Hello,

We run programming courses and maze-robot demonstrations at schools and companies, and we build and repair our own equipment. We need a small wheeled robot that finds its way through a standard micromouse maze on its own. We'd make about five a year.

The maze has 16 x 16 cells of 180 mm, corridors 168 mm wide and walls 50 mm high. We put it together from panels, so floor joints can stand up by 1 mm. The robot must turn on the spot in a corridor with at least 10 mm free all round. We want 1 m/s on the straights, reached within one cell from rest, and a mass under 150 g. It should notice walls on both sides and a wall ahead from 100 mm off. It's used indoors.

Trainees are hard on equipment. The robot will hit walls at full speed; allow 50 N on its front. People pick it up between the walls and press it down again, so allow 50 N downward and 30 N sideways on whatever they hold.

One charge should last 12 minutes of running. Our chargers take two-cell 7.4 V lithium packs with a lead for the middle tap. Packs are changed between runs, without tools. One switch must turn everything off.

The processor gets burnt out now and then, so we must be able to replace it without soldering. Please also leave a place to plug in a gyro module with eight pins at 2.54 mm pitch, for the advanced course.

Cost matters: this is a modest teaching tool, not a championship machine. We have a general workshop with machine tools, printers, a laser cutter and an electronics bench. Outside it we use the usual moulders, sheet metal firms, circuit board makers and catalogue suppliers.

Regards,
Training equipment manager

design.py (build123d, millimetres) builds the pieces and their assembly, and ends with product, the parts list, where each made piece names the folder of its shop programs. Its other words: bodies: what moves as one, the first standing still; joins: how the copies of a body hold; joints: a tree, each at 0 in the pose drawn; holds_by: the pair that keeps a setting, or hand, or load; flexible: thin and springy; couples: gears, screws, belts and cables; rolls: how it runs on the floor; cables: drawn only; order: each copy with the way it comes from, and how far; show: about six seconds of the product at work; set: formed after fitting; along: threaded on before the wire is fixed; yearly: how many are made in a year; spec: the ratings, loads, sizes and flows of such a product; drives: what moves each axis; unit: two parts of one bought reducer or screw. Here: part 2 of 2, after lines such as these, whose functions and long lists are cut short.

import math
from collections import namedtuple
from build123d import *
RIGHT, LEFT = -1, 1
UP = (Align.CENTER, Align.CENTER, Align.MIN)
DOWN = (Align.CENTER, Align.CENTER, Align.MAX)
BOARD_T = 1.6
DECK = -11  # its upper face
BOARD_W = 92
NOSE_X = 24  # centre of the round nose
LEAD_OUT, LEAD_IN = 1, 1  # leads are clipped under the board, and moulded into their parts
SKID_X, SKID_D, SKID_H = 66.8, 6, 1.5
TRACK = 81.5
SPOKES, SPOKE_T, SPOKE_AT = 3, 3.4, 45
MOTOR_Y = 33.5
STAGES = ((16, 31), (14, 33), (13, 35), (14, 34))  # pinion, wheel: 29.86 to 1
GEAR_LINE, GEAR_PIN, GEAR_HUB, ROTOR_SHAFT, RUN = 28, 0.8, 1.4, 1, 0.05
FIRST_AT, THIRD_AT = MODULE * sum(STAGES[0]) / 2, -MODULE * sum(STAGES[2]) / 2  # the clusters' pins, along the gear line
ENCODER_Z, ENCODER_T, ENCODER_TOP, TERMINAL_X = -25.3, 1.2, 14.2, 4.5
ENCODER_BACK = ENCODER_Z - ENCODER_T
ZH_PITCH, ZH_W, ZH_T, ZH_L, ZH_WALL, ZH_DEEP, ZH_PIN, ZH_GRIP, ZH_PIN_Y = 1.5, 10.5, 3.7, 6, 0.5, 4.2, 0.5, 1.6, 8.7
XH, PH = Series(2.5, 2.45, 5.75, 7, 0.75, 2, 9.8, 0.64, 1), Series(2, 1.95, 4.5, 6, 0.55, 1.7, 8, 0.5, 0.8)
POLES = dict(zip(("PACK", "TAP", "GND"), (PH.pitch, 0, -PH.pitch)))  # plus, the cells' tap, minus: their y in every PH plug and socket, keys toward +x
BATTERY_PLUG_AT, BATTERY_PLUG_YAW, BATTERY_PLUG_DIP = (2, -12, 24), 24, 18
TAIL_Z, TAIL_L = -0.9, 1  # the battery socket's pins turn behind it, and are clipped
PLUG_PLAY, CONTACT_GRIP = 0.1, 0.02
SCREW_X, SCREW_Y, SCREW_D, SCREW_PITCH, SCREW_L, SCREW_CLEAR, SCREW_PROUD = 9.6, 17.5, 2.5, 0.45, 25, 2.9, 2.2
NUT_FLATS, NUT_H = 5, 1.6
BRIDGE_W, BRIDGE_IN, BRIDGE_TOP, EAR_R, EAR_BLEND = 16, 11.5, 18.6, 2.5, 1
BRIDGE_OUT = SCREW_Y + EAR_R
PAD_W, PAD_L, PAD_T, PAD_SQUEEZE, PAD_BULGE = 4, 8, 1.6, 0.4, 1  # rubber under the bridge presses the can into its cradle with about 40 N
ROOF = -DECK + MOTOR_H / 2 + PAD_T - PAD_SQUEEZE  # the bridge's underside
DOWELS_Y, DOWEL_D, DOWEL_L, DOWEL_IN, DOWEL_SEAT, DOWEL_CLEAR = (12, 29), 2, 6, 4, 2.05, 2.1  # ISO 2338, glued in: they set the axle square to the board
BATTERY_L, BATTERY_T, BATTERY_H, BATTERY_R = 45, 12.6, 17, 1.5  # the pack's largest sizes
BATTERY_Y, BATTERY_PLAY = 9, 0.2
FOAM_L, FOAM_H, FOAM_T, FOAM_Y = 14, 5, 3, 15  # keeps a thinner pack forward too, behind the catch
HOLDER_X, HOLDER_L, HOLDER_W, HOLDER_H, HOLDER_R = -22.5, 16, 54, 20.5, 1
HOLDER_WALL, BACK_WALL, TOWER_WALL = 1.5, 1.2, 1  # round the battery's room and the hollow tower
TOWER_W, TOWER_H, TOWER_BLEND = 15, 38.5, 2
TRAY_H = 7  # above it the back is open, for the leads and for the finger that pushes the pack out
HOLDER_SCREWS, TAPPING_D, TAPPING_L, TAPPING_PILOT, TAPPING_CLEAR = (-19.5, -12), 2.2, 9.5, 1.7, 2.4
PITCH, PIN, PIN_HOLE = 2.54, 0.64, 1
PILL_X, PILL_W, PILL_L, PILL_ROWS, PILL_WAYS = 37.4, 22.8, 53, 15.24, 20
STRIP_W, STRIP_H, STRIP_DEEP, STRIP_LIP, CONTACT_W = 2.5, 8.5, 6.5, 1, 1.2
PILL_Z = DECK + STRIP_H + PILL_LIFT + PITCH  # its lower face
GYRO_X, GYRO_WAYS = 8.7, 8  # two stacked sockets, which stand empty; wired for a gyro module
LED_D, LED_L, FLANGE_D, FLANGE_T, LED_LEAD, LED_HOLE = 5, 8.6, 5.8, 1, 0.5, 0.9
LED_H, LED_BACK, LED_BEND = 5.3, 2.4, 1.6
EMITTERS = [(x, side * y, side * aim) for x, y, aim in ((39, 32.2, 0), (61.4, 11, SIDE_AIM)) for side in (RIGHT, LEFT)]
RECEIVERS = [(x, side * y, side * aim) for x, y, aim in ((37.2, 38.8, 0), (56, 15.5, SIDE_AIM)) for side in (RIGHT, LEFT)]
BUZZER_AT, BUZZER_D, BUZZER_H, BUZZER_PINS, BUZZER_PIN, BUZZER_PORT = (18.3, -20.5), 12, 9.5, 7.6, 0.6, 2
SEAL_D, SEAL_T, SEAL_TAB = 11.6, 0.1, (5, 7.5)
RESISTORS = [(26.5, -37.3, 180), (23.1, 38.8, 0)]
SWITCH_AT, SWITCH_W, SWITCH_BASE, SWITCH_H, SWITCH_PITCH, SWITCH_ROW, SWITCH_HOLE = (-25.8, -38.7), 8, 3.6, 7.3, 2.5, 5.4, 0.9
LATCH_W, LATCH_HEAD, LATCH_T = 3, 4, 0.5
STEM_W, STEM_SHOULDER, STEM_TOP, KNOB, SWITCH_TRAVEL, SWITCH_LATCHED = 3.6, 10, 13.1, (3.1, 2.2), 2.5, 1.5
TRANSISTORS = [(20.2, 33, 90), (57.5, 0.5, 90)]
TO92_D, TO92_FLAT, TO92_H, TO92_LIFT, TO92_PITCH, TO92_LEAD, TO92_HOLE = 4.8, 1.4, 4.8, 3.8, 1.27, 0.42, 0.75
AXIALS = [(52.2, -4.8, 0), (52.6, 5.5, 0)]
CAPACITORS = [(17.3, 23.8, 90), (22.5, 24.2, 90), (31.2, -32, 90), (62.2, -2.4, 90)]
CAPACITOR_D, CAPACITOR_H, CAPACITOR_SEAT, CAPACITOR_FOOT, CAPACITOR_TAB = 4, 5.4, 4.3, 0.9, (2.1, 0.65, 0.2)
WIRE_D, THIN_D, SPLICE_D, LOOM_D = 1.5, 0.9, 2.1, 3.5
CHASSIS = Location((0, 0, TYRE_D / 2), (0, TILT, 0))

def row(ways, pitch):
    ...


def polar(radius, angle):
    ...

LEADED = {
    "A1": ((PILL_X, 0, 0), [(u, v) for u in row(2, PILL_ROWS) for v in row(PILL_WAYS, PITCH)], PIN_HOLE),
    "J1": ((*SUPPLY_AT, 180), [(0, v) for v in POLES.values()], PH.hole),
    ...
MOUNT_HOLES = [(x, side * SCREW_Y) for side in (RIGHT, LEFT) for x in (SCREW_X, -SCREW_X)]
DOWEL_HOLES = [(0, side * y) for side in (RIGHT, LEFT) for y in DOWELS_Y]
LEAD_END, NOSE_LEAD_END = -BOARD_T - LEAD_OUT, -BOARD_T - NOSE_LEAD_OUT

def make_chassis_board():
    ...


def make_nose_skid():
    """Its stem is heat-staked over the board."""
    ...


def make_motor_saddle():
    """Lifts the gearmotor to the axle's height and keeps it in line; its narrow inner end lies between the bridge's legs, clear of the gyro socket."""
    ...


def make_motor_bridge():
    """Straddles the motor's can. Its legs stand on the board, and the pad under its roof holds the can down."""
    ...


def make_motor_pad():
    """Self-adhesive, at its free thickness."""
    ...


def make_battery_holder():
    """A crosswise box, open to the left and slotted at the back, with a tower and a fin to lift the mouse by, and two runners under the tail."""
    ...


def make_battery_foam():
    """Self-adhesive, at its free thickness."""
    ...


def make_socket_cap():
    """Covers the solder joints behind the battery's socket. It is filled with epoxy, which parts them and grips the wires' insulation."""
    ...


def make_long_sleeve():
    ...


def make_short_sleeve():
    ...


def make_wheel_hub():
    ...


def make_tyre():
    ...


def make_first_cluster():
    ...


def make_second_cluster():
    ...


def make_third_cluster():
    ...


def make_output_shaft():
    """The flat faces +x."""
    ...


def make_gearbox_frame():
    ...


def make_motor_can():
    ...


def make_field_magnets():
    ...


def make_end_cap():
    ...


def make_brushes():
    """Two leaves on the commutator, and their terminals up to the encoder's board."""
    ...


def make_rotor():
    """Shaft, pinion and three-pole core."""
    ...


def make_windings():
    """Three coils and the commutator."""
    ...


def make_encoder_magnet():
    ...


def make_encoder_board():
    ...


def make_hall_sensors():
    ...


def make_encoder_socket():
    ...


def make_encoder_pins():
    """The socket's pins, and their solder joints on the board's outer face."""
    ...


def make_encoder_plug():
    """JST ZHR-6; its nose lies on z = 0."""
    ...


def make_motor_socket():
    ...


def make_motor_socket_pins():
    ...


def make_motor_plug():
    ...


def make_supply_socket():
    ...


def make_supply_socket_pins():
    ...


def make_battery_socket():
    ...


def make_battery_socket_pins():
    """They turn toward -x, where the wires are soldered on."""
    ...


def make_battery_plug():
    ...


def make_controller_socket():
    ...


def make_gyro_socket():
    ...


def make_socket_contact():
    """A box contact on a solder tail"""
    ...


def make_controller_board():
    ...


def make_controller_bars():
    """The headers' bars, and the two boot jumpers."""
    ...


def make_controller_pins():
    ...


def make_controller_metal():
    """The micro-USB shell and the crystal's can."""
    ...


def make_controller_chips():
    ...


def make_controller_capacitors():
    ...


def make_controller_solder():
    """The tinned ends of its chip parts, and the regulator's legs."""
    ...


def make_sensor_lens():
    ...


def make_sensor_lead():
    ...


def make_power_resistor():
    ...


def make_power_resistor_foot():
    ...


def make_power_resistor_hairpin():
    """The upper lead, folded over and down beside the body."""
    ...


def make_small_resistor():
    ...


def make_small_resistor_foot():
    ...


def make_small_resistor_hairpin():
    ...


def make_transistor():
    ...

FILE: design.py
def make_transistor_lead():
    with BuildPart() as lead:
        with Locations((0, 0, NOSE_LEAD_END)):
            Box(TO92_LEAD, TO92_LEAD, TO92_LIFT + LEAD_IN - NOSE_LEAD_END, align=UP)
    return lead.part


def make_capacitor_can():
    with BuildPart() as can:
        with Locations((0, 0, CAPACITOR_FOOT)):
            Cylinder(CAPACITOR_D / 2, CAPACITOR_H - CAPACITOR_FOOT, align=UP)
        fillet(can.edges().filter_by(GeomType.CIRCLE), 0.25)
        with Locations((0, 0, 2 * CAPACITOR_FOOT)):  # the bead that holds its seal
            Torus(CAPACITOR_D / 2 + 0.1, 0.3, mode=Mode.SUBTRACT)
    return can.part


def make_capacitor_seat():
    tabs = make_capacitor_tabs()
    with BuildPart() as seat:
        Box(CAPACITOR_SEAT, CAPACITOR_SEAT, CAPACITOR_FOOT, align=UP)
        chamfer(seat.edges().filter_by(Axis.Z).group_by(Axis.X)[0], 0.8)  # marks plus
        add(tabs, mode=Mode.SUBTRACT)
    return seat.part


def make_capacitor_tabs():
    with BuildPart() as tabs:
        with GridLocations(CAPACITOR_TAB[0] + 1, 0, 2, 1):
            Box(*CAPACITOR_TAB, align=UP)
    return tabs.part


def make_buzzer():
    with BuildPart() as buzzer:
        Cylinder(BUZZER_D / 2, BUZZER_H, align=UP)
        fillet(buzzer.edges().sort_by(Axis.Z)[-1], 0.3)
        with Locations((0, 0, BUZZER_H)):
            Cylinder(BUZZER_PORT / 2, 3, align=DOWN, mode=Mode.SUBTRACT)
        with GridLocations(0, BUZZER_PINS, 1, 2):
            Cylinder(BUZZER_PIN / 2, LEAD_IN, align=UP, mode=Mode.SUBTRACT)
    return buzzer.part


def make_buzzer_pins():
    with BuildPart() as pins:
        with Locations(*[(0, y, LEAD_END) for y in row(2, BUZZER_PINS)]):
            Cylinder(BUZZER_PIN / 2, LEAD_IN - LEAD_END, align=UP)
    return pins.part


def make_buzzer_seal():
    """The wash seal, with its pull tab."""
    with BuildPart() as seal:
        with BuildSketch(Plane.XY.offset(BUZZER_H)):
            Circle(SEAL_D / 2)
            RectangleRounded(*SEAL_TAB, 1, align=(Align.CENTER, Align.MIN))
        extrude(amount=SEAL_T)
    return seal.part


def switch_latch():
    """The cover's T-shaped latch, seen from the side."""
    with BuildSketch() as latch:
        with Locations((0, SWITCH_BASE)):
            Rectangle(LATCH_W, SWITCH_BASE / 2, align=(Align.CENTER, Align.MAX))
        with Locations((0, 0.4)):
            Rectangle(LATCH_HEAD, SWITCH_BASE / 2, align=(Align.CENTER, Align.MIN))
    return latch.sketch


def make_switch_base():
    latch = switch_latch()
    with BuildPart() as base:
        Box(SWITCH_W, SWITCH_W, SWITCH_BASE, align=UP)
        for side in (1, -1):
            with BuildSketch(Plane.XZ.offset(side * SWITCH_W / 2)):
                add(latch)
            extrude(amount=-side * LATCH_T, mode=Mode.SUBTRACT)
        with Locations((0, 0, SWITCH_H - 2 - SWITCH_TRAVEL)):
            Box(STEM_W + 1.2, STEM_W + 1.2, SWITCH_BASE, align=UP, mode=Mode.SUBTRACT)
    return base.part


def make_switch_cover():
    latch = switch_latch()
    with BuildPart() as cover:
        with Locations((0, 0, SWITCH_BASE)):
            Box(SWITCH_W, SWITCH_W, SWITCH_H - SWITCH_BASE, align=UP)
        chamfer(cover.faces().sort_by(Axis.Z)[-1].edges(), 0.2)
        Box(STEM_W + 1.2, STEM_W + 1.2, SWITCH_H - 1, align=UP, mode=Mode.SUBTRACT)
        Box(STEM_W + 0.2, STEM_W + 0.2, SWITCH_H, align=UP, mode=Mode.SUBTRACT)
        for side in (1, -1):
            with BuildSketch(Plane.XZ.offset(side * SWITCH_W / 2)):
                add(latch)
            extrude(amount=-side * LATCH_T)
    return cover.part


def make_switch_pins():
    with BuildPart() as pins:
        with GridLocations(SWITCH_PITCH, SWITCH_ROW, 3, 2):
            Box(0.6, 0.3, -LEAD_END, align=DOWN)
    return pins.part


def make_switch_stem():
    with BuildPart() as stem:
        with Locations((0, 0, SWITCH_H - 2)):
            Box(STEM_W + 1, STEM_W + 1, 1, align=UP)  # foot, held under the cover
            Box(STEM_W, STEM_W, STEM_SHOULDER - SWITCH_H + 2, align=UP)
        with Locations((0, 0, STEM_SHOULDER)):
            Box(KNOB[0] - 0.3, KNOB[1], STEM_TOP - STEM_SHOULDER, align=UP)
        with Locations((0, 0, STEM_TOP)):  # takes a cap
            Box(*KNOB, 1.2, align=DOWN)
        chamfer(stem.faces().sort_by(Axis.Z)[-1].edges(), 0.3)
        with Locations(*[(x, -STEM_W / 2, SWITCH_H - 0.5) for x in row(2, 1.4)]):  # tracks of the latch
            Box(0.7, 0.8, 2.6, align=UP, mode=Mode.SUBTRACT)
    return stem.part


def make_battery():
    with BuildPart() as pack:
        Box(BATTERY_T, BATTERY_L, BATTERY_H, align=UP)
        fillet(pack.edges().filter_by(Axis.Y), BATTERY_R)
    return pack.part


def pan_head(diameter, height):
    """A pan head with its cross recess, standing on z = 0."""
    with BuildPart() as head:
        Cylinder(diameter / 2, height, align=UP)
        fillet(head.edges().sort_by(Axis.Z)[-1], 0.58 * height)
        for angle in (0, 90):
            with BuildSketch(Plane.XZ.rotated((0, 0, angle))):
                Polygon((-0.3 * diameter, height), (-0.08 * diameter, 0.3 * height), (0.08 * diameter, 0.3 * height), (0.3 * diameter, height), align=None)
            extrude(amount=0.06 * diameter, both=True, mode=Mode.SUBTRACT)
    return head.part


def make_mount_screw():
    head = pan_head(5, 2.1)
    with BuildPart() as screw:
        Cylinder(SCREW_D / 2, SCREW_L, align=DOWN)
        chamfer(screw.edges().sort_by(Axis.Z)[0], 0.3)
        add(head)
    return screw.part


def make_mount_nut():
    with BuildPart() as nut:
        with BuildSketch():
            RegularPolygon(NUT_FLATS / 2, 6, major_radius=False)
            Circle(SCREW_D / 2, mode=Mode.SUBTRACT)
        extrude(amount=NUT_H)
    return nut.part


def make_saddle_dowel():
    with BuildPart() as dowel:
        Cylinder(DOWEL_D / 2, DOWEL_L, align=UP)
        chamfer(dowel.edges().filter_by(GeomType.CIRCLE), 0.2)
    return dowel.part


def make_holder_screw():
    head, point = pan_head(4.2, 1.8), 1.8
    with BuildPart() as screw:
        Cylinder(TAPPING_D / 2, TAPPING_L - point, align=DOWN)
        with Locations((0, 0, -TAPPING_L)):
            Cone(0.2, TAPPING_D / 2, point, align=UP)
        add(head)
    return screw.part


# ---------------------------------------------------------------- places


def on_deck(x, y, angle=0, lift=0):
    return CHASSIS * Location((x, y, DECK + lift), (0, 0, angle))


def under_deck(x, y):
    return CHASSIS * Location((x, y, DECK - BOARD_T), (180, 0, 0))


def spot(place, x=0, y=0, z=0):
    return [round(v, 3) for v in (place * Location((x, y, z))).position]


def way(place, x, y, z):
    return [round(v, 4) for v in (place * Location((x, y, z))).position - place.position]


SIDES = {"right": RIGHT, "left": LEFT}
MOUNTS = [on_deck(0, 0, 180), on_deck(0, 0)]
MOTORS = [CHASSIS * Rot(0, 0, turn) * Location((0, -MOTOR_Y, 0), (90, 0, 0)) for turn in (0, 180)]
SHAFTS = [motor * Rot(0, 0, SPOKE_AT) for motor in MOTORS]
WHEELS = [shaft * Pos(0, 0, TRACK / 2 - MOTOR_Y) for shaft in SHAFTS]
FIRSTS = [motor * Pos(*polar(FIRST_AT, GEAR_LINE)) for motor in MOTORS]
THIRDS = [motor * Pos(*polar(THIRD_AT, GEAR_LINE)) for motor in MOTORS]
ENCODER_PLUGS = [motor * Location((0, ENCODER_TOP - ZH_DEEP, ENCODER_BACK - ZH_T / 2), (-90, 0, 0)) for motor in MOTORS]
SUPPLY, *MOTOR_SOCKETS = [on_deck(*LEADED[ref][0]) for ref in ("J1", "J2", "J3")]
BATTERY_PLUG = CHASSIS * Pos(BATTERY_PLUG_AT) * Rot(0, 0, BATTERY_PLUG_YAW) * Rot(0, BATTERY_PLUG_DIP - 90, 0)
BATTERY_X = HOLDER_X - BATTERY_T / 2
PILL = CHASSIS * Pos(PILL_X, 0, PILL_Z)
STRIPS = [on_deck(PILL_X + x, 0) for x in row(2, PILL_ROWS)]
GYRO_STRIPS = [on_deck(GYRO_X, 0, lift=k * STRIP_H) for k in range(2)]
SWITCH, BUZZER = on_deck(*SWITCH_AT), on_deck(*BUZZER_AT)
BEAMS = [on_deck(*place, lift=LED_H) for place in EMITTERS]
EYES = [on_deck(*place, lift=LED_H) for place in RECEIVERS]
POWER_PLACES, AXIAL_PLACES, TO92_PLACES, CAN_PLACES = [[on_deck(*place) for place in kind] for kind in (RESISTORS, AXIALS, TRANSISTORS, CAPACITORS)]

if __name__ == "__main__":
    lens, lead, contact = make_sensor_lens(), make_sensor_lead(), make_socket_contact()

    def copies(piece, places):
        return [place * piece for place in places]

    def rows(places, ways, dx, dy):
        return [place * Pos(k * dx, k * dy) for place in places for k in row(ways, 1)]

    assembly = Compound(children=[
        on_deck(0, 0, lift=-BOARD_T) * make_chassis_board(),  # Chassis board-1
        on_deck(SKID_X, 0, lift=-BOARD_T) * make_nose_skid(),  # Nose skid-1
        on_deck(HOLDER_X, 0) * make_battery_holder(),  # Battery holder-1
        *copies(make_holder_screw(), [under_deck(x, 0) for x in HOLDER_SCREWS]),  # Holder screw
        on_deck(HOLDER_X - HOLDER_L + BACK_WALL + FOAM_T / 2, FOAM_Y, lift=TRAY_H - FOAM_H / 2) * make_battery_foam(),  # Battery foam-1
        on_deck(BATTERY_X, BATTERY_Y, lift=HOLDER_WALL) * make_battery(),  # Battery-1
        *copies(make_motor_saddle(), MOUNTS),  # Motor saddle
        *copies(make_saddle_dowel(), [on_deck(*at, lift=DOWEL_IN - DOWEL_L) for at in DOWEL_HOLES]),  # Saddle dowel
        *copies(make_motor_bridge(), MOUNTS),  # Motor bridge
        *copies(make_motor_pad(), [place * Pos(0, (BRIDGE_IN + BRIDGE_OUT) / 2, ROOF - PAD_T / 2) for place in MOUNTS]),  # Motor pad
        *copies(make_mount_screw(), [on_deck(*at, lift=BRIDGE_TOP + SCREW_PROUD) for at in MOUNT_HOLES]),  # Mount screw
        *copies(make_mount_nut(), [under_deck(*at) for at in MOUNT_HOLES]),  # Mount nut
        *copies(make_wheel_hub(), WHEELS),  # Wheel hub
        *copies(make_tyre(), WHEELS),  # Tyre
        *copies(make_gearbox_frame(), MOTORS),  # Gearbox frame
        *copies(make_output_shaft(), SHAFTS),  # Output shaft
        *copies(make_third_cluster(), THIRDS),  # Third cluster
        *copies(make_second_cluster(), MOTORS),  # Second cluster
        *copies(make_first_cluster(), FIRSTS),  # First cluster
        *copies(make_motor_can(), MOTORS),  # Motor can
        *copies(make_field_magnets(), MOTORS),  # Field magnets
        *copies(make_end_cap(), MOTORS),  # End cap
        *copies(make_brushes(), MOTORS),  # Brushes
        *copies(make_rotor(), MOTORS),  # Rotor
        *copies(make_windings(), MOTORS),  # Windings
        *copies(make_encoder_magnet(), MOTORS),  # Encoder magnet
        *copies(make_encoder_board(), MOTORS),  # Encoder board
        *copies(make_hall_sensors(), MOTORS),  # Hall sensors
        *copies(make_encoder_socket(), MOTORS),  # Encoder socket
        *copies(make_encoder_pins(), MOTORS),  # Encoder pins
        *copies(make_encoder_plug(), ENCODER_PLUGS),  # Encoder plug
        *copies(make_motor_socket(), MOTOR_SOCKETS),  # Motor socket
        *copies(make_motor_socket_pins(), MOTOR_SOCKETS),  # Motor socket pins
        *copies(make_motor_plug(), MOTOR_SOCKETS),  # Motor plug
        BATTERY_PLUG * make_battery_socket(),  # Battery socket-1
        BATTERY_PLUG * make_battery_socket_pins(),  # Battery socket pins-1
        BATTERY_PLUG * make_socket_cap(),  # Socket cap-1
        SUPPLY * make_supply_socket(),  # Supply socket-1
        SUPPLY * make_supply_socket_pins(),  # Supply socket pins-1
        *copies(make_battery_plug(), [BATTERY_PLUG, SUPPLY]),  # Battery plug
        *copies(make_controller_socket(), STRIPS),  # Controller socket
        *copies(contact, rows(STRIPS, PILL_WAYS, 0, PITCH)),  # Controller socket contact
        *copies(make_gyro_socket(), GYRO_STRIPS),  # Gyro socket
        *copies(contact, rows(GYRO_STRIPS, GYRO_WAYS, 0, PITCH)),  # Gyro socket contact
        PILL * make_controller_board(),  # Controller board-1
        PILL * make_controller_bars(),  # Controller bars-1
        PILL * make_controller_pins(),  # Controller pins-1
        PILL * make_controller_metal(),  # Controller USB shell-1
        PILL * make_controller_chips(),  # Controller chips-1
        PILL * make_controller_capacitors(),  # Controller capacitors-1
        PILL * make_controller_solder(),  # Controller solder-1
        *copies(lens, BEAMS),  # Emitter
        *copies(lead, rows(BEAMS, 2, 0, PITCH)),  # Emitter lead
        *copies(lens, EYES),  # Receiver
        *copies(lead, rows(EYES, 2, 0, PITCH)),  # Receiver lead
        *copies(make_long_sleeve(), BEAMS[:2]),  # Long sleeve
        *copies(make_short_sleeve(), [place * Pos(FLANGE_T, 0, 0) for place in BEAMS[2:] + EYES[2:]]),  # Short sleeve
        *copies(make_power_resistor(), POWER_PLACES),  # Power resistor
        *copies(make_power_resistor_foot(), POWER_PLACES),  # Power resistor foot
        *copies(make_power_resistor_hairpin(), POWER_PLACES),  # Power resistor hairpin
        *copies(make_small_resistor(), AXIAL_PLACES),  # Small resistor
        *copies(make_small_resistor_foot(), AXIAL_PLACES),  # Small resistor foot
        *copies(make_small_resistor_hairpin(), AXIAL_PLACES),  # Small resistor hairpin
        *copies(make_transistor(), TO92_PLACES),  # Transistor
        *copies(make_transistor_lead(), rows(TO92_PLACES, 3, TO92_PITCH, 0)),  # Transistor lead
        *copies(make_capacitor_can(), CAN_PLACES),  # Capacitor can
        *copies(make_capacitor_seat(), CAN_PLACES),  # Capacitor seat
        *copies(make_capacitor_tabs(), CAN_PLACES),  # Capacitor tabs
        BUZZER * make_buzzer(),  # Buzzer-1
        BUZZER * make_buzzer_pins(),  # Buzzer pins-1
        BUZZER * make_buzzer_seal(),  # Buzzer seal-1
        SWITCH * make_switch_base(),  # Switch base-1
        SWITCH * make_switch_cover(),  # Switch cover-1
        SWITCH * make_switch_pins(),  # Switch pins-1
        SWITCH * make_switch_stem(),  # Switch stem-1
    ])


# ---------------------------------------------------------------- the product


def unit(name, parts):
    """The parts of one bought unit: material, finish and grams of each."""
    return {part: {"bought": name, "material": material, "finish": finish, "grams": grams} for part, (material, finish, grams) in parts.items()}


def names(parts, k=1):
    """The copies of these parts in their k-th unit."""
    return [f"{part}-{(k - 1) * each + i + 1}" for part in parts for each in [EACH.get(part, 1)] for i in range(each)]


EACH = {"Controller socket contact": PILL_WAYS, "Gyro socket contact": GYRO_WAYS, "Emitter lead": 2, "Receiver lead": 2, "Transistor lead": 3,
        "Saddle dowel": 2, "Mount screw": 2, "Mount nut": 2}
WHITE, BLACK, TIN = "#eeeeea plastic", "black plastic", "zinc steel"
GEARMOTOR = unit("N20 motor with 29.86:1 spur gearbox and Hall encoder, 6 V, 730 rpm, 0.7 A and 32 mN m stalled", {
    "Gearbox frame": ("brass", "brass", 2.4), "Output shaft": ("steel", "steel", 0.8), "Third cluster": ("steel", "steel", 0.2),
    "Second cluster": ("steel", "steel", 0.15), "First cluster": ("steel", "steel", 0.2), "Motor can": ("steel", TIN, 2.3),
    "Field magnets": ("ferrite", "dark grey paint", 1), "End cap": ("PA66", BLACK, 0.25), "Brushes": ("phosphor bronze", "copper", 0.02),
    "Rotor": ("steel", "steel", 1.2), "Windings": ("copper", "copper", 0.7), "Encoder magnet": ("bonded ferrite", "dark grey paint", 0.5),
    "Encoder board": ("FR4", "#d5dae2 paint", 0.5), "Hall sensors": ("epoxy", BLACK, 0.1), "Encoder socket": ("PA66", WHITE, 0.2),
    "Encoder pins": ("brass, tinned", TIN, 0.05)})
WHEEL = unit("N20 robot wheel 34 x 6.5, rubber tyre, 3 mm D bore", {"Wheel hub": ("ABS", WHITE, 1.6), "Tyre": ("rubber", "black rubber", 2.9)})
CONTROLLER = unit("STM32F103C8T6 Blue Pill controller module, 3.3 V", {
    "Controller board": ("FR4", "#23396f paint", 3.9), "Controller bars": ("PBT", "#b89a22 plastic", 1.1), "Controller pins": ("brass, tinned", TIN, 1.9),
    "Controller USB shell": ("steel", TIN, 0.9), "Controller chips": ("epoxy", BLACK, 0.5), "Controller capacitors": ("ceramic", "#8a7146 plastic", 0.1),
    "Controller solder": ("tin", TIN, 0.1)})
PUSH_SWITCH = unit("PCB latching push switch 8 x 8, two changeover poles, self-locking, 30 V 0.1 A", {
    "Switch base": ("PA66", BLACK, 0.3), "Switch cover": ("PA66", WHITE, 0.25), "Switch pins": ("brass, tinned", TIN, 0.02), "Switch stem": ("POM", "#3f97e6 plastic", 0.12)})
SOUNDER = unit("magnetic buzzer 12 x 9.5, active, 5 V 30 mA, with wash seal", {
    "Buzzer": ("PPO", BLACK, 1.6), "Buzzer pins": ("brass, tinned", TIN, 0.01), "Buzzer seal": ("PET", "white plastic", 0.02)})
EMITTER = unit("infrared LED 5 mm, TSAL6100, 940 nm, pulsed, 0.015 W mean", {"Emitter": ("epoxy", "clear", 0.22), "Emitter lead": ("copper, tinned", TIN, 0.015)})
RECEIVER = unit("phototransistor 5 mm, SFH 300 FA", {"Receiver": ("epoxy", "#0c0b12 plastic", 0.22), "Receiver lead": ("copper, tinned", TIN, 0.015)})
RESISTOR = unit("metal oxide resistor 51 ohm 2 W", {
    "Power resistor": ("ceramic", "#a3a5a6 paint", 0.9), "Power resistor foot": ("copper, tinned", TIN, 0.01), "Power resistor hairpin": ("copper, tinned", TIN, 0.07)})
SMALL_RESISTOR = unit("carbon film resistor 1.8 kohm 0.25 W", {
    "Small resistor": ("ceramic", "#b08a58 paint", 0.07), "Small resistor foot": ("copper, tinned", TIN, 0.005), "Small resistor hairpin": ("copper, tinned", TIN, 0.015)})
TRANSISTOR = unit("NPN transistor BC337, TO-92, 45 V 0.8 A", {"Transistor": ("epoxy", BLACK, 0.15), "Transistor lead": ("copper, tinned", TIN, 0.012)})
CAPACITOR = unit("electrolytic capacitor 47 uF 16 V, 4 x 5.4, surface mount", {
    "Capacitor can": ("aluminium", "aluminium", 0.1), "Capacitor seat": ("PPS", BLACK, 0.02), "Capacitor tabs": ("copper, tinned", TIN, 0.005)})
PILL_SOCKET = unit("socket strip 1x20, 2.54 mm pitch, body 8.5 mm", {"Controller socket": ("PBT", BLACK, 1), "Controller socket contact": ("phosphor bronze", TIN, 0.04)})
GYRO_SOCKET = unit("socket strip 1x8, 2.54 mm pitch, body 8.5 mm", {"Gyro socket": ("PBT", BLACK, 0.4), "Gyro socket contact": ("phosphor bronze", TIN, 0.04)})
MOTOR_SOCKET = unit("JST B6B-XH-A socket, 3 A", {"Motor socket": ("PA66", WHITE, 0.4), "Motor socket pins": ("brass, tinned", TIN, 0.2)})
SUPPLY_SOCKET = unit("JST B3B-PH-K-S socket, 2 A", {"Supply socket": ("PA66", WHITE, 0.15), "Supply socket pins": ("brass, tinned", TIN, 0.05)})
BATTERY_SOCKET = unit("JST S3B-PH-K-S side-entry socket, 2 A", {"Battery socket": ("PA66", WHITE, 0.15), "Battery socket pins": ("brass, tinned", TIN, 0.05)})


def cable(d, colour, points, first=None, last=None):
    """A cable through points of the chassis; each runs on toward its neighbours, unless an end's way is given."""
    ends = [points[0], *points, points[-1]]
    ways = [(Vector(b) - Vector(a)).normalized() for a, b in zip(ends, ends[2:])]
    ways = [first or ways[0], *ways[1:-1], last or ways[-1]]
    return {"d": d, "finish": colour + " plastic", "through": [["chassis", list(p), [round(v, 3) for v in w]] for p, w in zip(points, ways)]}


def route(*points):
    return [spot(CHASSIS, *p) for p in points]


RED, GREEN, YELLOW, IVORY, BLUE, DARK = "#c0283c", "#2f8f55", "#d8b23a", "#e6e6e6", "#2b3a94", "#1c1c1e"
# Each harness: six leads rise from the board's plug to their splices, go on as thin wires in one sleeve, and end in the encoder's plug.
LEADS = {  # two points of each lead's bow, and the foot and head of its splice
    "right": [((-18, -27, 13.5), (-21.5, -25.5, 24), (-22, -24, 31.5), (-21.5, -21.5, 36)),
              ((-19, -24.5, 12.5), (-25, -23.5, 20.5), (-27.5, -22.5, 27), (-26.5, -20.5, 35)),
              ((-20, -22, 12), (-26.5, -21, 20), (-29, -20.5, 28), (-29, -19, 34)),
              ((-20, -19.5, 12), (-28.5, -19, 20), (-32, -19, 27.5), (-31, -18.5, 34.5)),
              ((-20, -17, 11.5), (-25.5, -17, 20.5), (-28.5, -17, 27.5), (-27.5, -17, 34.5)),
              ((-19.5, -14.5, 11.5), (-25.5, -14.5, 21), (-29, -14.5, 28.5), (-28, -15, 35))],
    "left": [((-16, y, 5), (-16, 5 + 0.8 * y, 11), (-18, 9 + 0.6 * y, 18), (-20, 9.5 + 0.6 * y, 25)) for y in (27, 24.5, 22, 19.5, 17, 14.5)],
}
CRESTS = {"right": (-26.5, -17.5, 39.7), "left": (-19.5, 22, 30)}  # where the splices meet
LOOMS = {
    "right": [(-24.5, -16.5, 39), (-20.5, -15, 38), (-16, -12.5, 36.5), (-11, -9, 33), (-6, -6, 29), (-1.5, -3.5, 25.5), (1.5, -2.5, 22.5)],
    "left": [(-17.5, 22, 31), (-9, 22.5, 31), (1, 22.5, 30), (11.5, 21, 24.5), (20, 18.5, 19.5)],
}
RIBBONS = {  # from the sleeve to the plug: a point, and the step from wire to wire
    "right": [((0.8, -4.2, 19.3), (1.1, 0, 0))],
    "left": [((22, 13, 17), (THIN_D, 0, 0)), ((16, 7, 18.3), (0, -THIN_D, 0)), ((10, 5.6, 19.8), (0, -THIN_D, 0)),
             ((3.6, 5.2, 20), (-ZH_PITCH, -0.5, 0)), ((1, 5.2, 18.9), (-ZH_PITCH, -0.2, 0))],
}


def harness(side, socket, plug):
    loom, (crest,), cables = route(*LOOMS[side]), route(CRESTS[side]), []
    for k, (colour, lead) in enumerate(zip((RED, GREEN, YELLOW, IVORY, BLUE, DARK), LEADS[side])):
        pin, contact, aside = row(6, XH.pitch)[k], row(6, ZH_PITCH)[k], row(6, 1)[k]
        *bow, foot, head = route(*lead)
        ribbon = route(*[Vector(at) + Vector(across) * aside for at, across in RIBBONS[side]])
        entry = ZH_DEEP + PLUG_PLAY + ZH_GRIP
        cables.append(cable(WIRE_D, colour, [spot(socket, 0, pin, XH.mated), *bow, foot, head], ABOVE))
        cables.append(cable(SPLICE_D, DARK, [foot, head, crest]))
        cables.append(cable(THIN_D, colour, [head, crest, *loom, *ribbon, spot(plug, contact, 0, entry)], last=BELOW))
    return cables + [cable(LOOM_D, DARK, loom)]


# Each pole's wire: its colour, its way from the pack's right end to the plug, and its way from the board's plug up to the socket
PACK_END = (BATTERY_X - 1, BATTERY_Y - BATTERY_L / 2)
SUPPLY_WIRES = {
    "PACK": (RED, [(*PACK_END, -0.8), (-27.1, -18.7, 0.9), (-22, -18.3, 4.2), (-16.1, -9.6, 8), (-12, -10.5, 17), (-11.8, -11.7, 23.8)],
             [(-9.3, -9.8, 6), (-3.5, -10.3, 12.8), (0.3, -10.5, 18.5)]),
    "TAP": (IVORY, [(*PACK_END, 0.8), (-27.2, -18.8, 2.7), (-22.1, -18.4, 6.4), (-17.8, -10, 11.1), (-11.6, -9.4, 20.2), (-9.2, -15.1, 25.2)],
            [(-10.8, -8.2, 7), (-5, -11, 14.2), (0.6, -12.4, 18.6)]),
    "GND": (DARK, [(*PACK_END, -2.4), (-26.9, -18.9, -0.8), (-21.5, -18.4, 2.5), (-14.5, -8, 7.6), (-8.6, -12.7, 19.5), (-8.6, -16.8, 24.9)],
            [(-12.2, -6.2, 7), (-6, -12, 15.8), (1.2, -14.3, 18.8)]),
}


def battery_leads():
    """Each pole keeps its pin, from the pack through the plug and the socket to the board."""
    cables = []
    for pole, pin in POLES.items():
        colour, from_pack, from_board = SUPPLY_WIRES[pole]
        cables.append(cable(WIRE_D, colour, [*route(*from_pack), spot(BATTERY_PLUG, 0, pin, PH.mated)], (0, -1, 0), way(BATTERY_PLUG, 0, 0, -1)))
        cables.append(cable(WIRE_D, colour, [spot(SUPPLY, 0, pin, PH.mated), *route(*from_board), spot(BATTERY_PLUG, -TAIL_L, pin, TAIL_Z)], ABOVE, way(BATTERY_PLUG, 1, 0, 0)))
    return cables


# The gear train from the wheel back to the rotor: body, the copy that meshes, and its axis
TRAIN = [("wheel", "Output shaft", MOTORS), ("third cluster", "Third cluster", THIRDS), ("second cluster", "Second cluster", MOTORS),
         ("first cluster", "First cluster", FIRSTS), ("rotor", "Rotor", MOTORS)]
CARRIED = {"wheel": ["Wheel hub", "Tyre"], "rotor": ["Windings", "Encoder magnet"]}
BOARD, ABOVE, BELOW = "Chassis board-1", way(CHASSIS, 0, 0, 1), way(CHASSIS, 0, 0, -1)
SLEEVED = [("Long sleeve-1", EMITTER, 1, BEAMS), ("Long sleeve-2", EMITTER, 2, BEAMS), ("Short sleeve-1", EMITTER, 3, BEAMS),
           ("Short sleeve-2", EMITTER, 4, BEAMS), ("Short sleeve-3", RECEIVER, 3, EYES), ("Short sleeve-4", RECEIVER, 4, EYES)]
SOLDERED = {"Controller socket contact": 2, "Gyro socket contact": 1, "Motor socket pins": 2, "Supply socket pins": 1, "Switch pins": 1, "Buzzer pins": 1,
            "Power resistor foot": 2, "Power resistor hairpin": 2, "Small resistor foot": 2, "Small resistor hairpin": 2,
            "Transistor lead": 2, "Capacitor tabs": 4, "Emitter lead": 4, "Receiver lead": 4}  # in so many units
CELL = 180  # of the maze
STALL = 0.032  # N m at a wheel: 0.7 A at 0.078 N m an ampere, less the losses of brushes and gears; a quarter of it may last

product = {
    "name": "Maze robot",
    "yearly": 5,

    "pieces": {
        "Chassis board": {"folder": "chassis_board", "material": "FR4", "finish": "#141418 plastic"},  # black solder mask
        "Nose skid": {"folder": "nose_skid", "material": "acetal (POM)", "finish": WHITE, "set": True},
        "Battery holder": {"folder": "battery_holder", "material": "PETG", "finish": WHITE},
        "Motor saddle": {"folder": "motor_saddle", "material": "PETG", "finish": WHITE},
        "Motor bridge": {"folder": "motor_bridge", "material": "PETG", "finish": WHITE},
        "Socket cap": {"folder": "socket_cap", "material": "PETG", "finish": WHITE},
        "Motor pad": {"folder": "motor_pad", "material": "rubber NBR", "finish": "black rubber"},
        "Battery foam": {"folder": "battery_foam", "material": "foam", "finish": "black rubber"},
        "Long sleeve": {"folder": "long_sleeve", "material": "LDPE", "finish": "#232325 rubber", "flexible": True},
        "Short sleeve": {"folder": "short_sleeve", "material": "LDPE", "finish": "#232325 rubber", "flexible": True},
        "Mount screw": {"bought": "pan head machine screw M2.5 x 25, to ISO 7045", "material": "steel", "finish": "chrome", "grams": 1.1,
                        "threads": [{"male": True, "d": SCREW_D, "pitch": -SCREW_PITCH, "from": [0, 0, 0], "to": [0, 0, -SCREW_L / 2]},
                                    {"male": True, "d": SCREW_D, "pitch": SCREW_PITCH, "from": [0, 0, -SCREW_L / 2], "to": [0, 0, -SCREW_L]}]},
        "Mount nut": {"bought": "thin hexagon nut M2.5, to DIN 439", "material": "steel", "finish": TIN, "grams": 0.2,
                      "threads": [{"male": False, "d": SCREW_D, "pitch": SCREW_PITCH, "from": [0, 0, 0], "to": [0, 0, NUT_H]}]},
        "Saddle dowel": {"bought": "ISO2338 2x6"},
        "Holder screw": {"bought": "TAPPING 2.2x9.5"},
        **unit("lithium polymer battery 2S 7.4 V 300 mAh 3 A, two 601740 cells with protection board and thermistor", {"Battery": ("lithium polymer", BLACK, 17)}),
        **unit("JST ZHR-6 plug, 1 A", {"Encoder plug": ("PA66", WHITE, 0.2)}),
        **unit("JST XHP-6 plug, 3 A", {"Motor plug": ("PA66", WHITE, 0.6)}),
        **unit("JST PHR-3 plug, 2 A", {"Battery plug": ("PA66", WHITE, 0.18)}),
        **GEARMOTOR, **WHEEL, **CONTROLLER, **PUSH_SWITCH, **SOUNDER, **EMITTER, **RECEIVER, **RESISTOR,
        **SMALL_RESISTOR, **TRANSISTOR, **CAPACITOR, **PILL_SOCKET, **GYRO_SOCKET, **MOTOR_SOCKET, **SUPPLY_SOCKET, **BATTERY_SOCKET,
    },
    "bodies": {
        "chassis": [BOARD],
        **{f"{side} {body}": names([part, *CARRIED.get(body, [])], k) for k, side in enumerate(SIDES, 1) for body, part, _ in TRAIN},
        "switch stem": ["Switch stem-1"],
    },
    "joins": [
        *[[copy, BOARD, "solder"] for part, count in SOLDERED.items() for k in range(count) for copy in names([part], k + 1)],
        *[[sleeve_name, names(sensor, k)[0], "press"] for sleeve_name, sensor, k, _ in SLEEVED],  # shrunk on
        *[[f"Wheel hub-{k}", f"Output shaft-{k}", "press"] for k in (1, 2)],  # the shaft's flat carries the torque
        *[[dowel, f"Motor saddle-{k}", "glue"] for k in (1, 2) for dowel in names(["Saddle dowel"], k)],
        *[[f"Motor pad-{k}", f"Motor bridge-{k}", "glue"] for k in (1, 2)], ["Battery foam-1", "Battery holder-1", "glue"],  # self-adhesive
        *[[f"Mount nut-{k}", f"Mount screw-{k}", "glue"] for k in range(1, len(MOUNT_HOLES) + 1)],  # threadlocker
        ["Socket cap-1", "Battery socket-1", "glue"],  # potted
        *[[copy, f"{strip}-{k}", "press"] for strip in ("Controller socket", "Gyro socket") for k in (1, 2) for copy in names([strip + " contact"], k)],
        # Plugs and pins are held by the spring of their contacts, and come out again
        *[[*names(pair, k), "press"] for k in (1, 2) for pair in (("Motor plug", "Motor socket pins"), ("Encoder plug", "Encoder pins"))],
        ["Battery plug-1", "Battery socket pins-1", "press"], ["Battery plug-2", "Supply socket pins-1", "press"],
        *[["Controller pins-1", copy, "press"] for k in (1, 2) for copy in names(["Controller socket contact"], k)],
        *[[upper, lower, "press"] for upper, lower in zip(names(["Gyro socket contact"], 2), names(["Gyro socket contact"], 1))],
        ["Buzzer pins-1", "Buzzer-1", "glue"], ["Buzzer seal-1", "Buzzer-1", "glue"],  # potted; self-adhesive
        ["Nose skid-1", BOARD, "stake"],
        ["Battery-1", "Battery holder-1", "snap"],
    ],
    "joints": [
        *[{"name": f"{side} {body}", "type": "hinge", "on": "chassis", "moves": f"{side} {body}", "at": spot(places[k], 0, 0, -3), "axis": [0, 1, 0]}
          for k, side in enumerate(SIDES) for body, _, places in TRAIN],
        {"name": "power", "type": "slide", "on": "chassis", "moves": "switch stem", "at": spot(SWITCH, 0, 0, SWITCH_H), "axis": BELOW,
         "range": [0, SWITCH_TRAVEL], "holds_by": ["Switch stem-1", "Switch cover-1"]},  # a spring and a push-push latch inside the switch
    ],
    "couples": [{"follows": f"{side} {fast}", "drive": f"{side} {slow}", "ratio": -large / small, "between": names([a, b], k), "unit": True}
                for k, side in enumerate(SIDES, 1) for (slow, b, _), (fast, a, _), (small, large) in zip(TRAIN, TRAIN[1:], STAGES[::-1])],
    "drives": [{"joint": f"{side} wheel", "by": names(["Motor can", "Rotor"], k), "rated": STALL / 4, "peak": STALL, "speed": 730 * 6} for k, side in enumerate(SIDES, 1)],
    "rolls": {"along": [1, 0, 0], "wheels": [["right wheel", "Tyre-1"], ["left wheel", "Tyre-2"]]},
    # Rails: pack 7.4 V, 3 A -> plugs of 2 A, red to red and on to J1.1, black to black and on to J1.3 -> fuse F1 2 A -> Q7, which the push switch SW1 turns on: off, it cuts drives and logic together.
    #   VBAT 7.4 V, 1.8 A at most: TB6612FNG U1, 1.2 A a channel, and the emitters, 0.1 A a string. 5 V, 0.15 A from U2: buzzer, gyro socket, U3.
    #   3.3 V, 0.1 A from U3: controller A1, encoders, receivers. The cells' tap feeds its divider with 8 uA through SW1's second pole, which opens when SW1 is off.
    # Right motor, 0.7 A stalled: U1 channel B -> J2 -> right harness, red and black; its encoder: green and blue supply, yellow and white to PA8, PA9.
    # Left motor: U1 channel A -> J3 -> left harness, likewise; its encoder to PB6, PB7. U1 holds both to 6 V by its duty, and brakes them by shorting.
    # Forward emitters: R2, Q5, from PA0. Side emitters: R1, Q6, from PB1. Receivers: PA1, PA2, PA6, PA7. Buzzer: Q8, from PB15.
    # Firmware goes in by the debug header. The right sensors stand before the USB socket: for that, the controller is drawn out of its strips.
    "cables": [*[c for side, socket, plug in zip(SIDES, MOTOR_SOCKETS, ENCODER_PLUGS) for c in harness(side, socket, plug)], *battery_leads()],
    "order": [
        {"put": [BOARD]},
        *[{"put": names(parts, k), "from": ABOVE, "travel": 20} for parts, count in (
            (CAPACITOR, 4), (SMALL_RESISTOR, 2), (TRANSISTOR, 2), (PILL_SOCKET, 2), (GYRO_SOCKET, 2), (MOTOR_SOCKET, 2), (SUPPLY_SOCKET, 1),
            (PUSH_SWITCH, 1), (SOUNDER, 1), (RESISTOR, 2), (RECEIVER, 2)) for k in range(1, count + 1)],
        *[step for sleeve_name, sensor, k, places in SLEEVED for step in (
            {"group": sleeve_name.lower(), "steps": [{"put": names(sensor, k)}, {"put": [sleeve_name], "from": way(places[k - 1], 1, 0, 0), "travel": 12}]},
            {"put": ["@" + sleeve_name.lower()], "from": ABOVE, "travel": 20})],
        {"put": ["Nose skid-1"], "from": BELOW, "travel": 6},
        {"group": "holder", "steps": [{"put": ["Battery holder-1"]}, {"put": ["Battery foam-1"], "path": [way(CHASSIS, 3, 0, 0), [0, 30, 0]]}]},
        {"put": ["@holder"], "path": [way(CHASSIS, -4, 0, 0), way(CHASSIS, 0, 0, 20)]},
        {"put": ["Holder screw-1", "Holder screw-2"], "from": BELOW, "travel": 14},
        *[step for k, side in enumerate(SIDES, 1) for step in (
            {"group": f"{side} saddle", "steps": [{"put": [f"Motor saddle-{k}"]}, {"put": names(["Saddle dowel"], k), "from": BELOW, "travel": 8}]},
            {"put": [f"@{side} saddle"], "from": ABOVE, "travel": 25},
            {"group": f"{side} drive", "steps": [  # the wheel is pressed on at the bench, with the gearbox backed
                {"put": names(GEARMOTOR, k)},
                {"put": names(WHEEL, k), "from": [0, SIDES[side], 0], "travel": 15}]},
            {"put": [f"@{side} drive"], "from": ABOVE, "travel": 45},
            {"group": f"{side} bridge", "steps": [  # the screws are run in against a gauge under their heads
                {"put": [f"Motor bridge-{k}"]},
                {"put": [f"Motor pad-{k}"], "from": BELOW, "travel": 20},
                {"put": names(["Mount screw"], k), "from": ABOVE, "travel": 30}]},
            {"put": [f"@{side} bridge"], "from": ABOVE, "travel": 35},
            {"put": names(["Mount nut"], k), "from": BELOW, "travel": 6},
            {"put": names(["Motor plug", "Encoder plug"], k), "from": ABOVE, "travel": 30})],
        {"put": names(CONTROLLER), "from": ABOVE, "travel": 20},
        # The pack's plug goes straight through the holder from back to front; its leads lie in the slot, and are drawn on as the pack follows.
        {"put": ["Battery-1"], "from": [0, 1, 0], "travel": 60},
        {"put": ["Battery plug-2"], "from": ABOVE, "travel": 45},
        {"group": "battery lead", "steps": [{"put": names(BATTERY_SOCKET)}, {"put": ["Socket cap-1"], "from": way(BATTERY_PLUG, 0, 0, -1), "travel": 6}]},
        {"put": ["@battery lead"], "from": ABOVE, "travel": 20},
        {"put": ["Battery plug-1"], "from": way(BATTERY_PLUG, 0, 0, 1), "travel": 6},
    ],
    "show": [
        {"move": {"power": SWITCH_TRAVEL}, "seconds": 0.4},
        {"move": {"power": SWITCH_LATCHED}, "seconds": 0.3},
        {"move": {"roll": CELL}, "seconds": 1.6},
        {"move": {"roll": CELL / 2}, "seconds": 1},
        {"move": {"roll": -CELL / 2}, "seconds": 1.6},
        {"move": {"roll": 0}, "seconds": 1},
    ],
    "spec": {"grams": 125, "volts": 7.4, "run_hours": 0.2, "loads": [
        {"on": BOARD, "newtons": 50, "way": [-1, 0, 0], "at": spot(CHASSIS, NOSE_X + BOARD_W / 2, 0, DECK)},
        {"on": "Battery holder-1", "newtons": 50, "way": [0, 0, -1], "at": spot(CHASSIS, HOLDER_X, 0, DECK + TOWER_H)},
        {"on": "Battery holder-1", "newtons": 30, "way": [0, 1, 0], "at": spot(CHASSIS, HOLDER_X, 0, DECK + TOWER_H)},
        {"joint": "right wheel", "newton_metres": 2 * STALL}]},
}
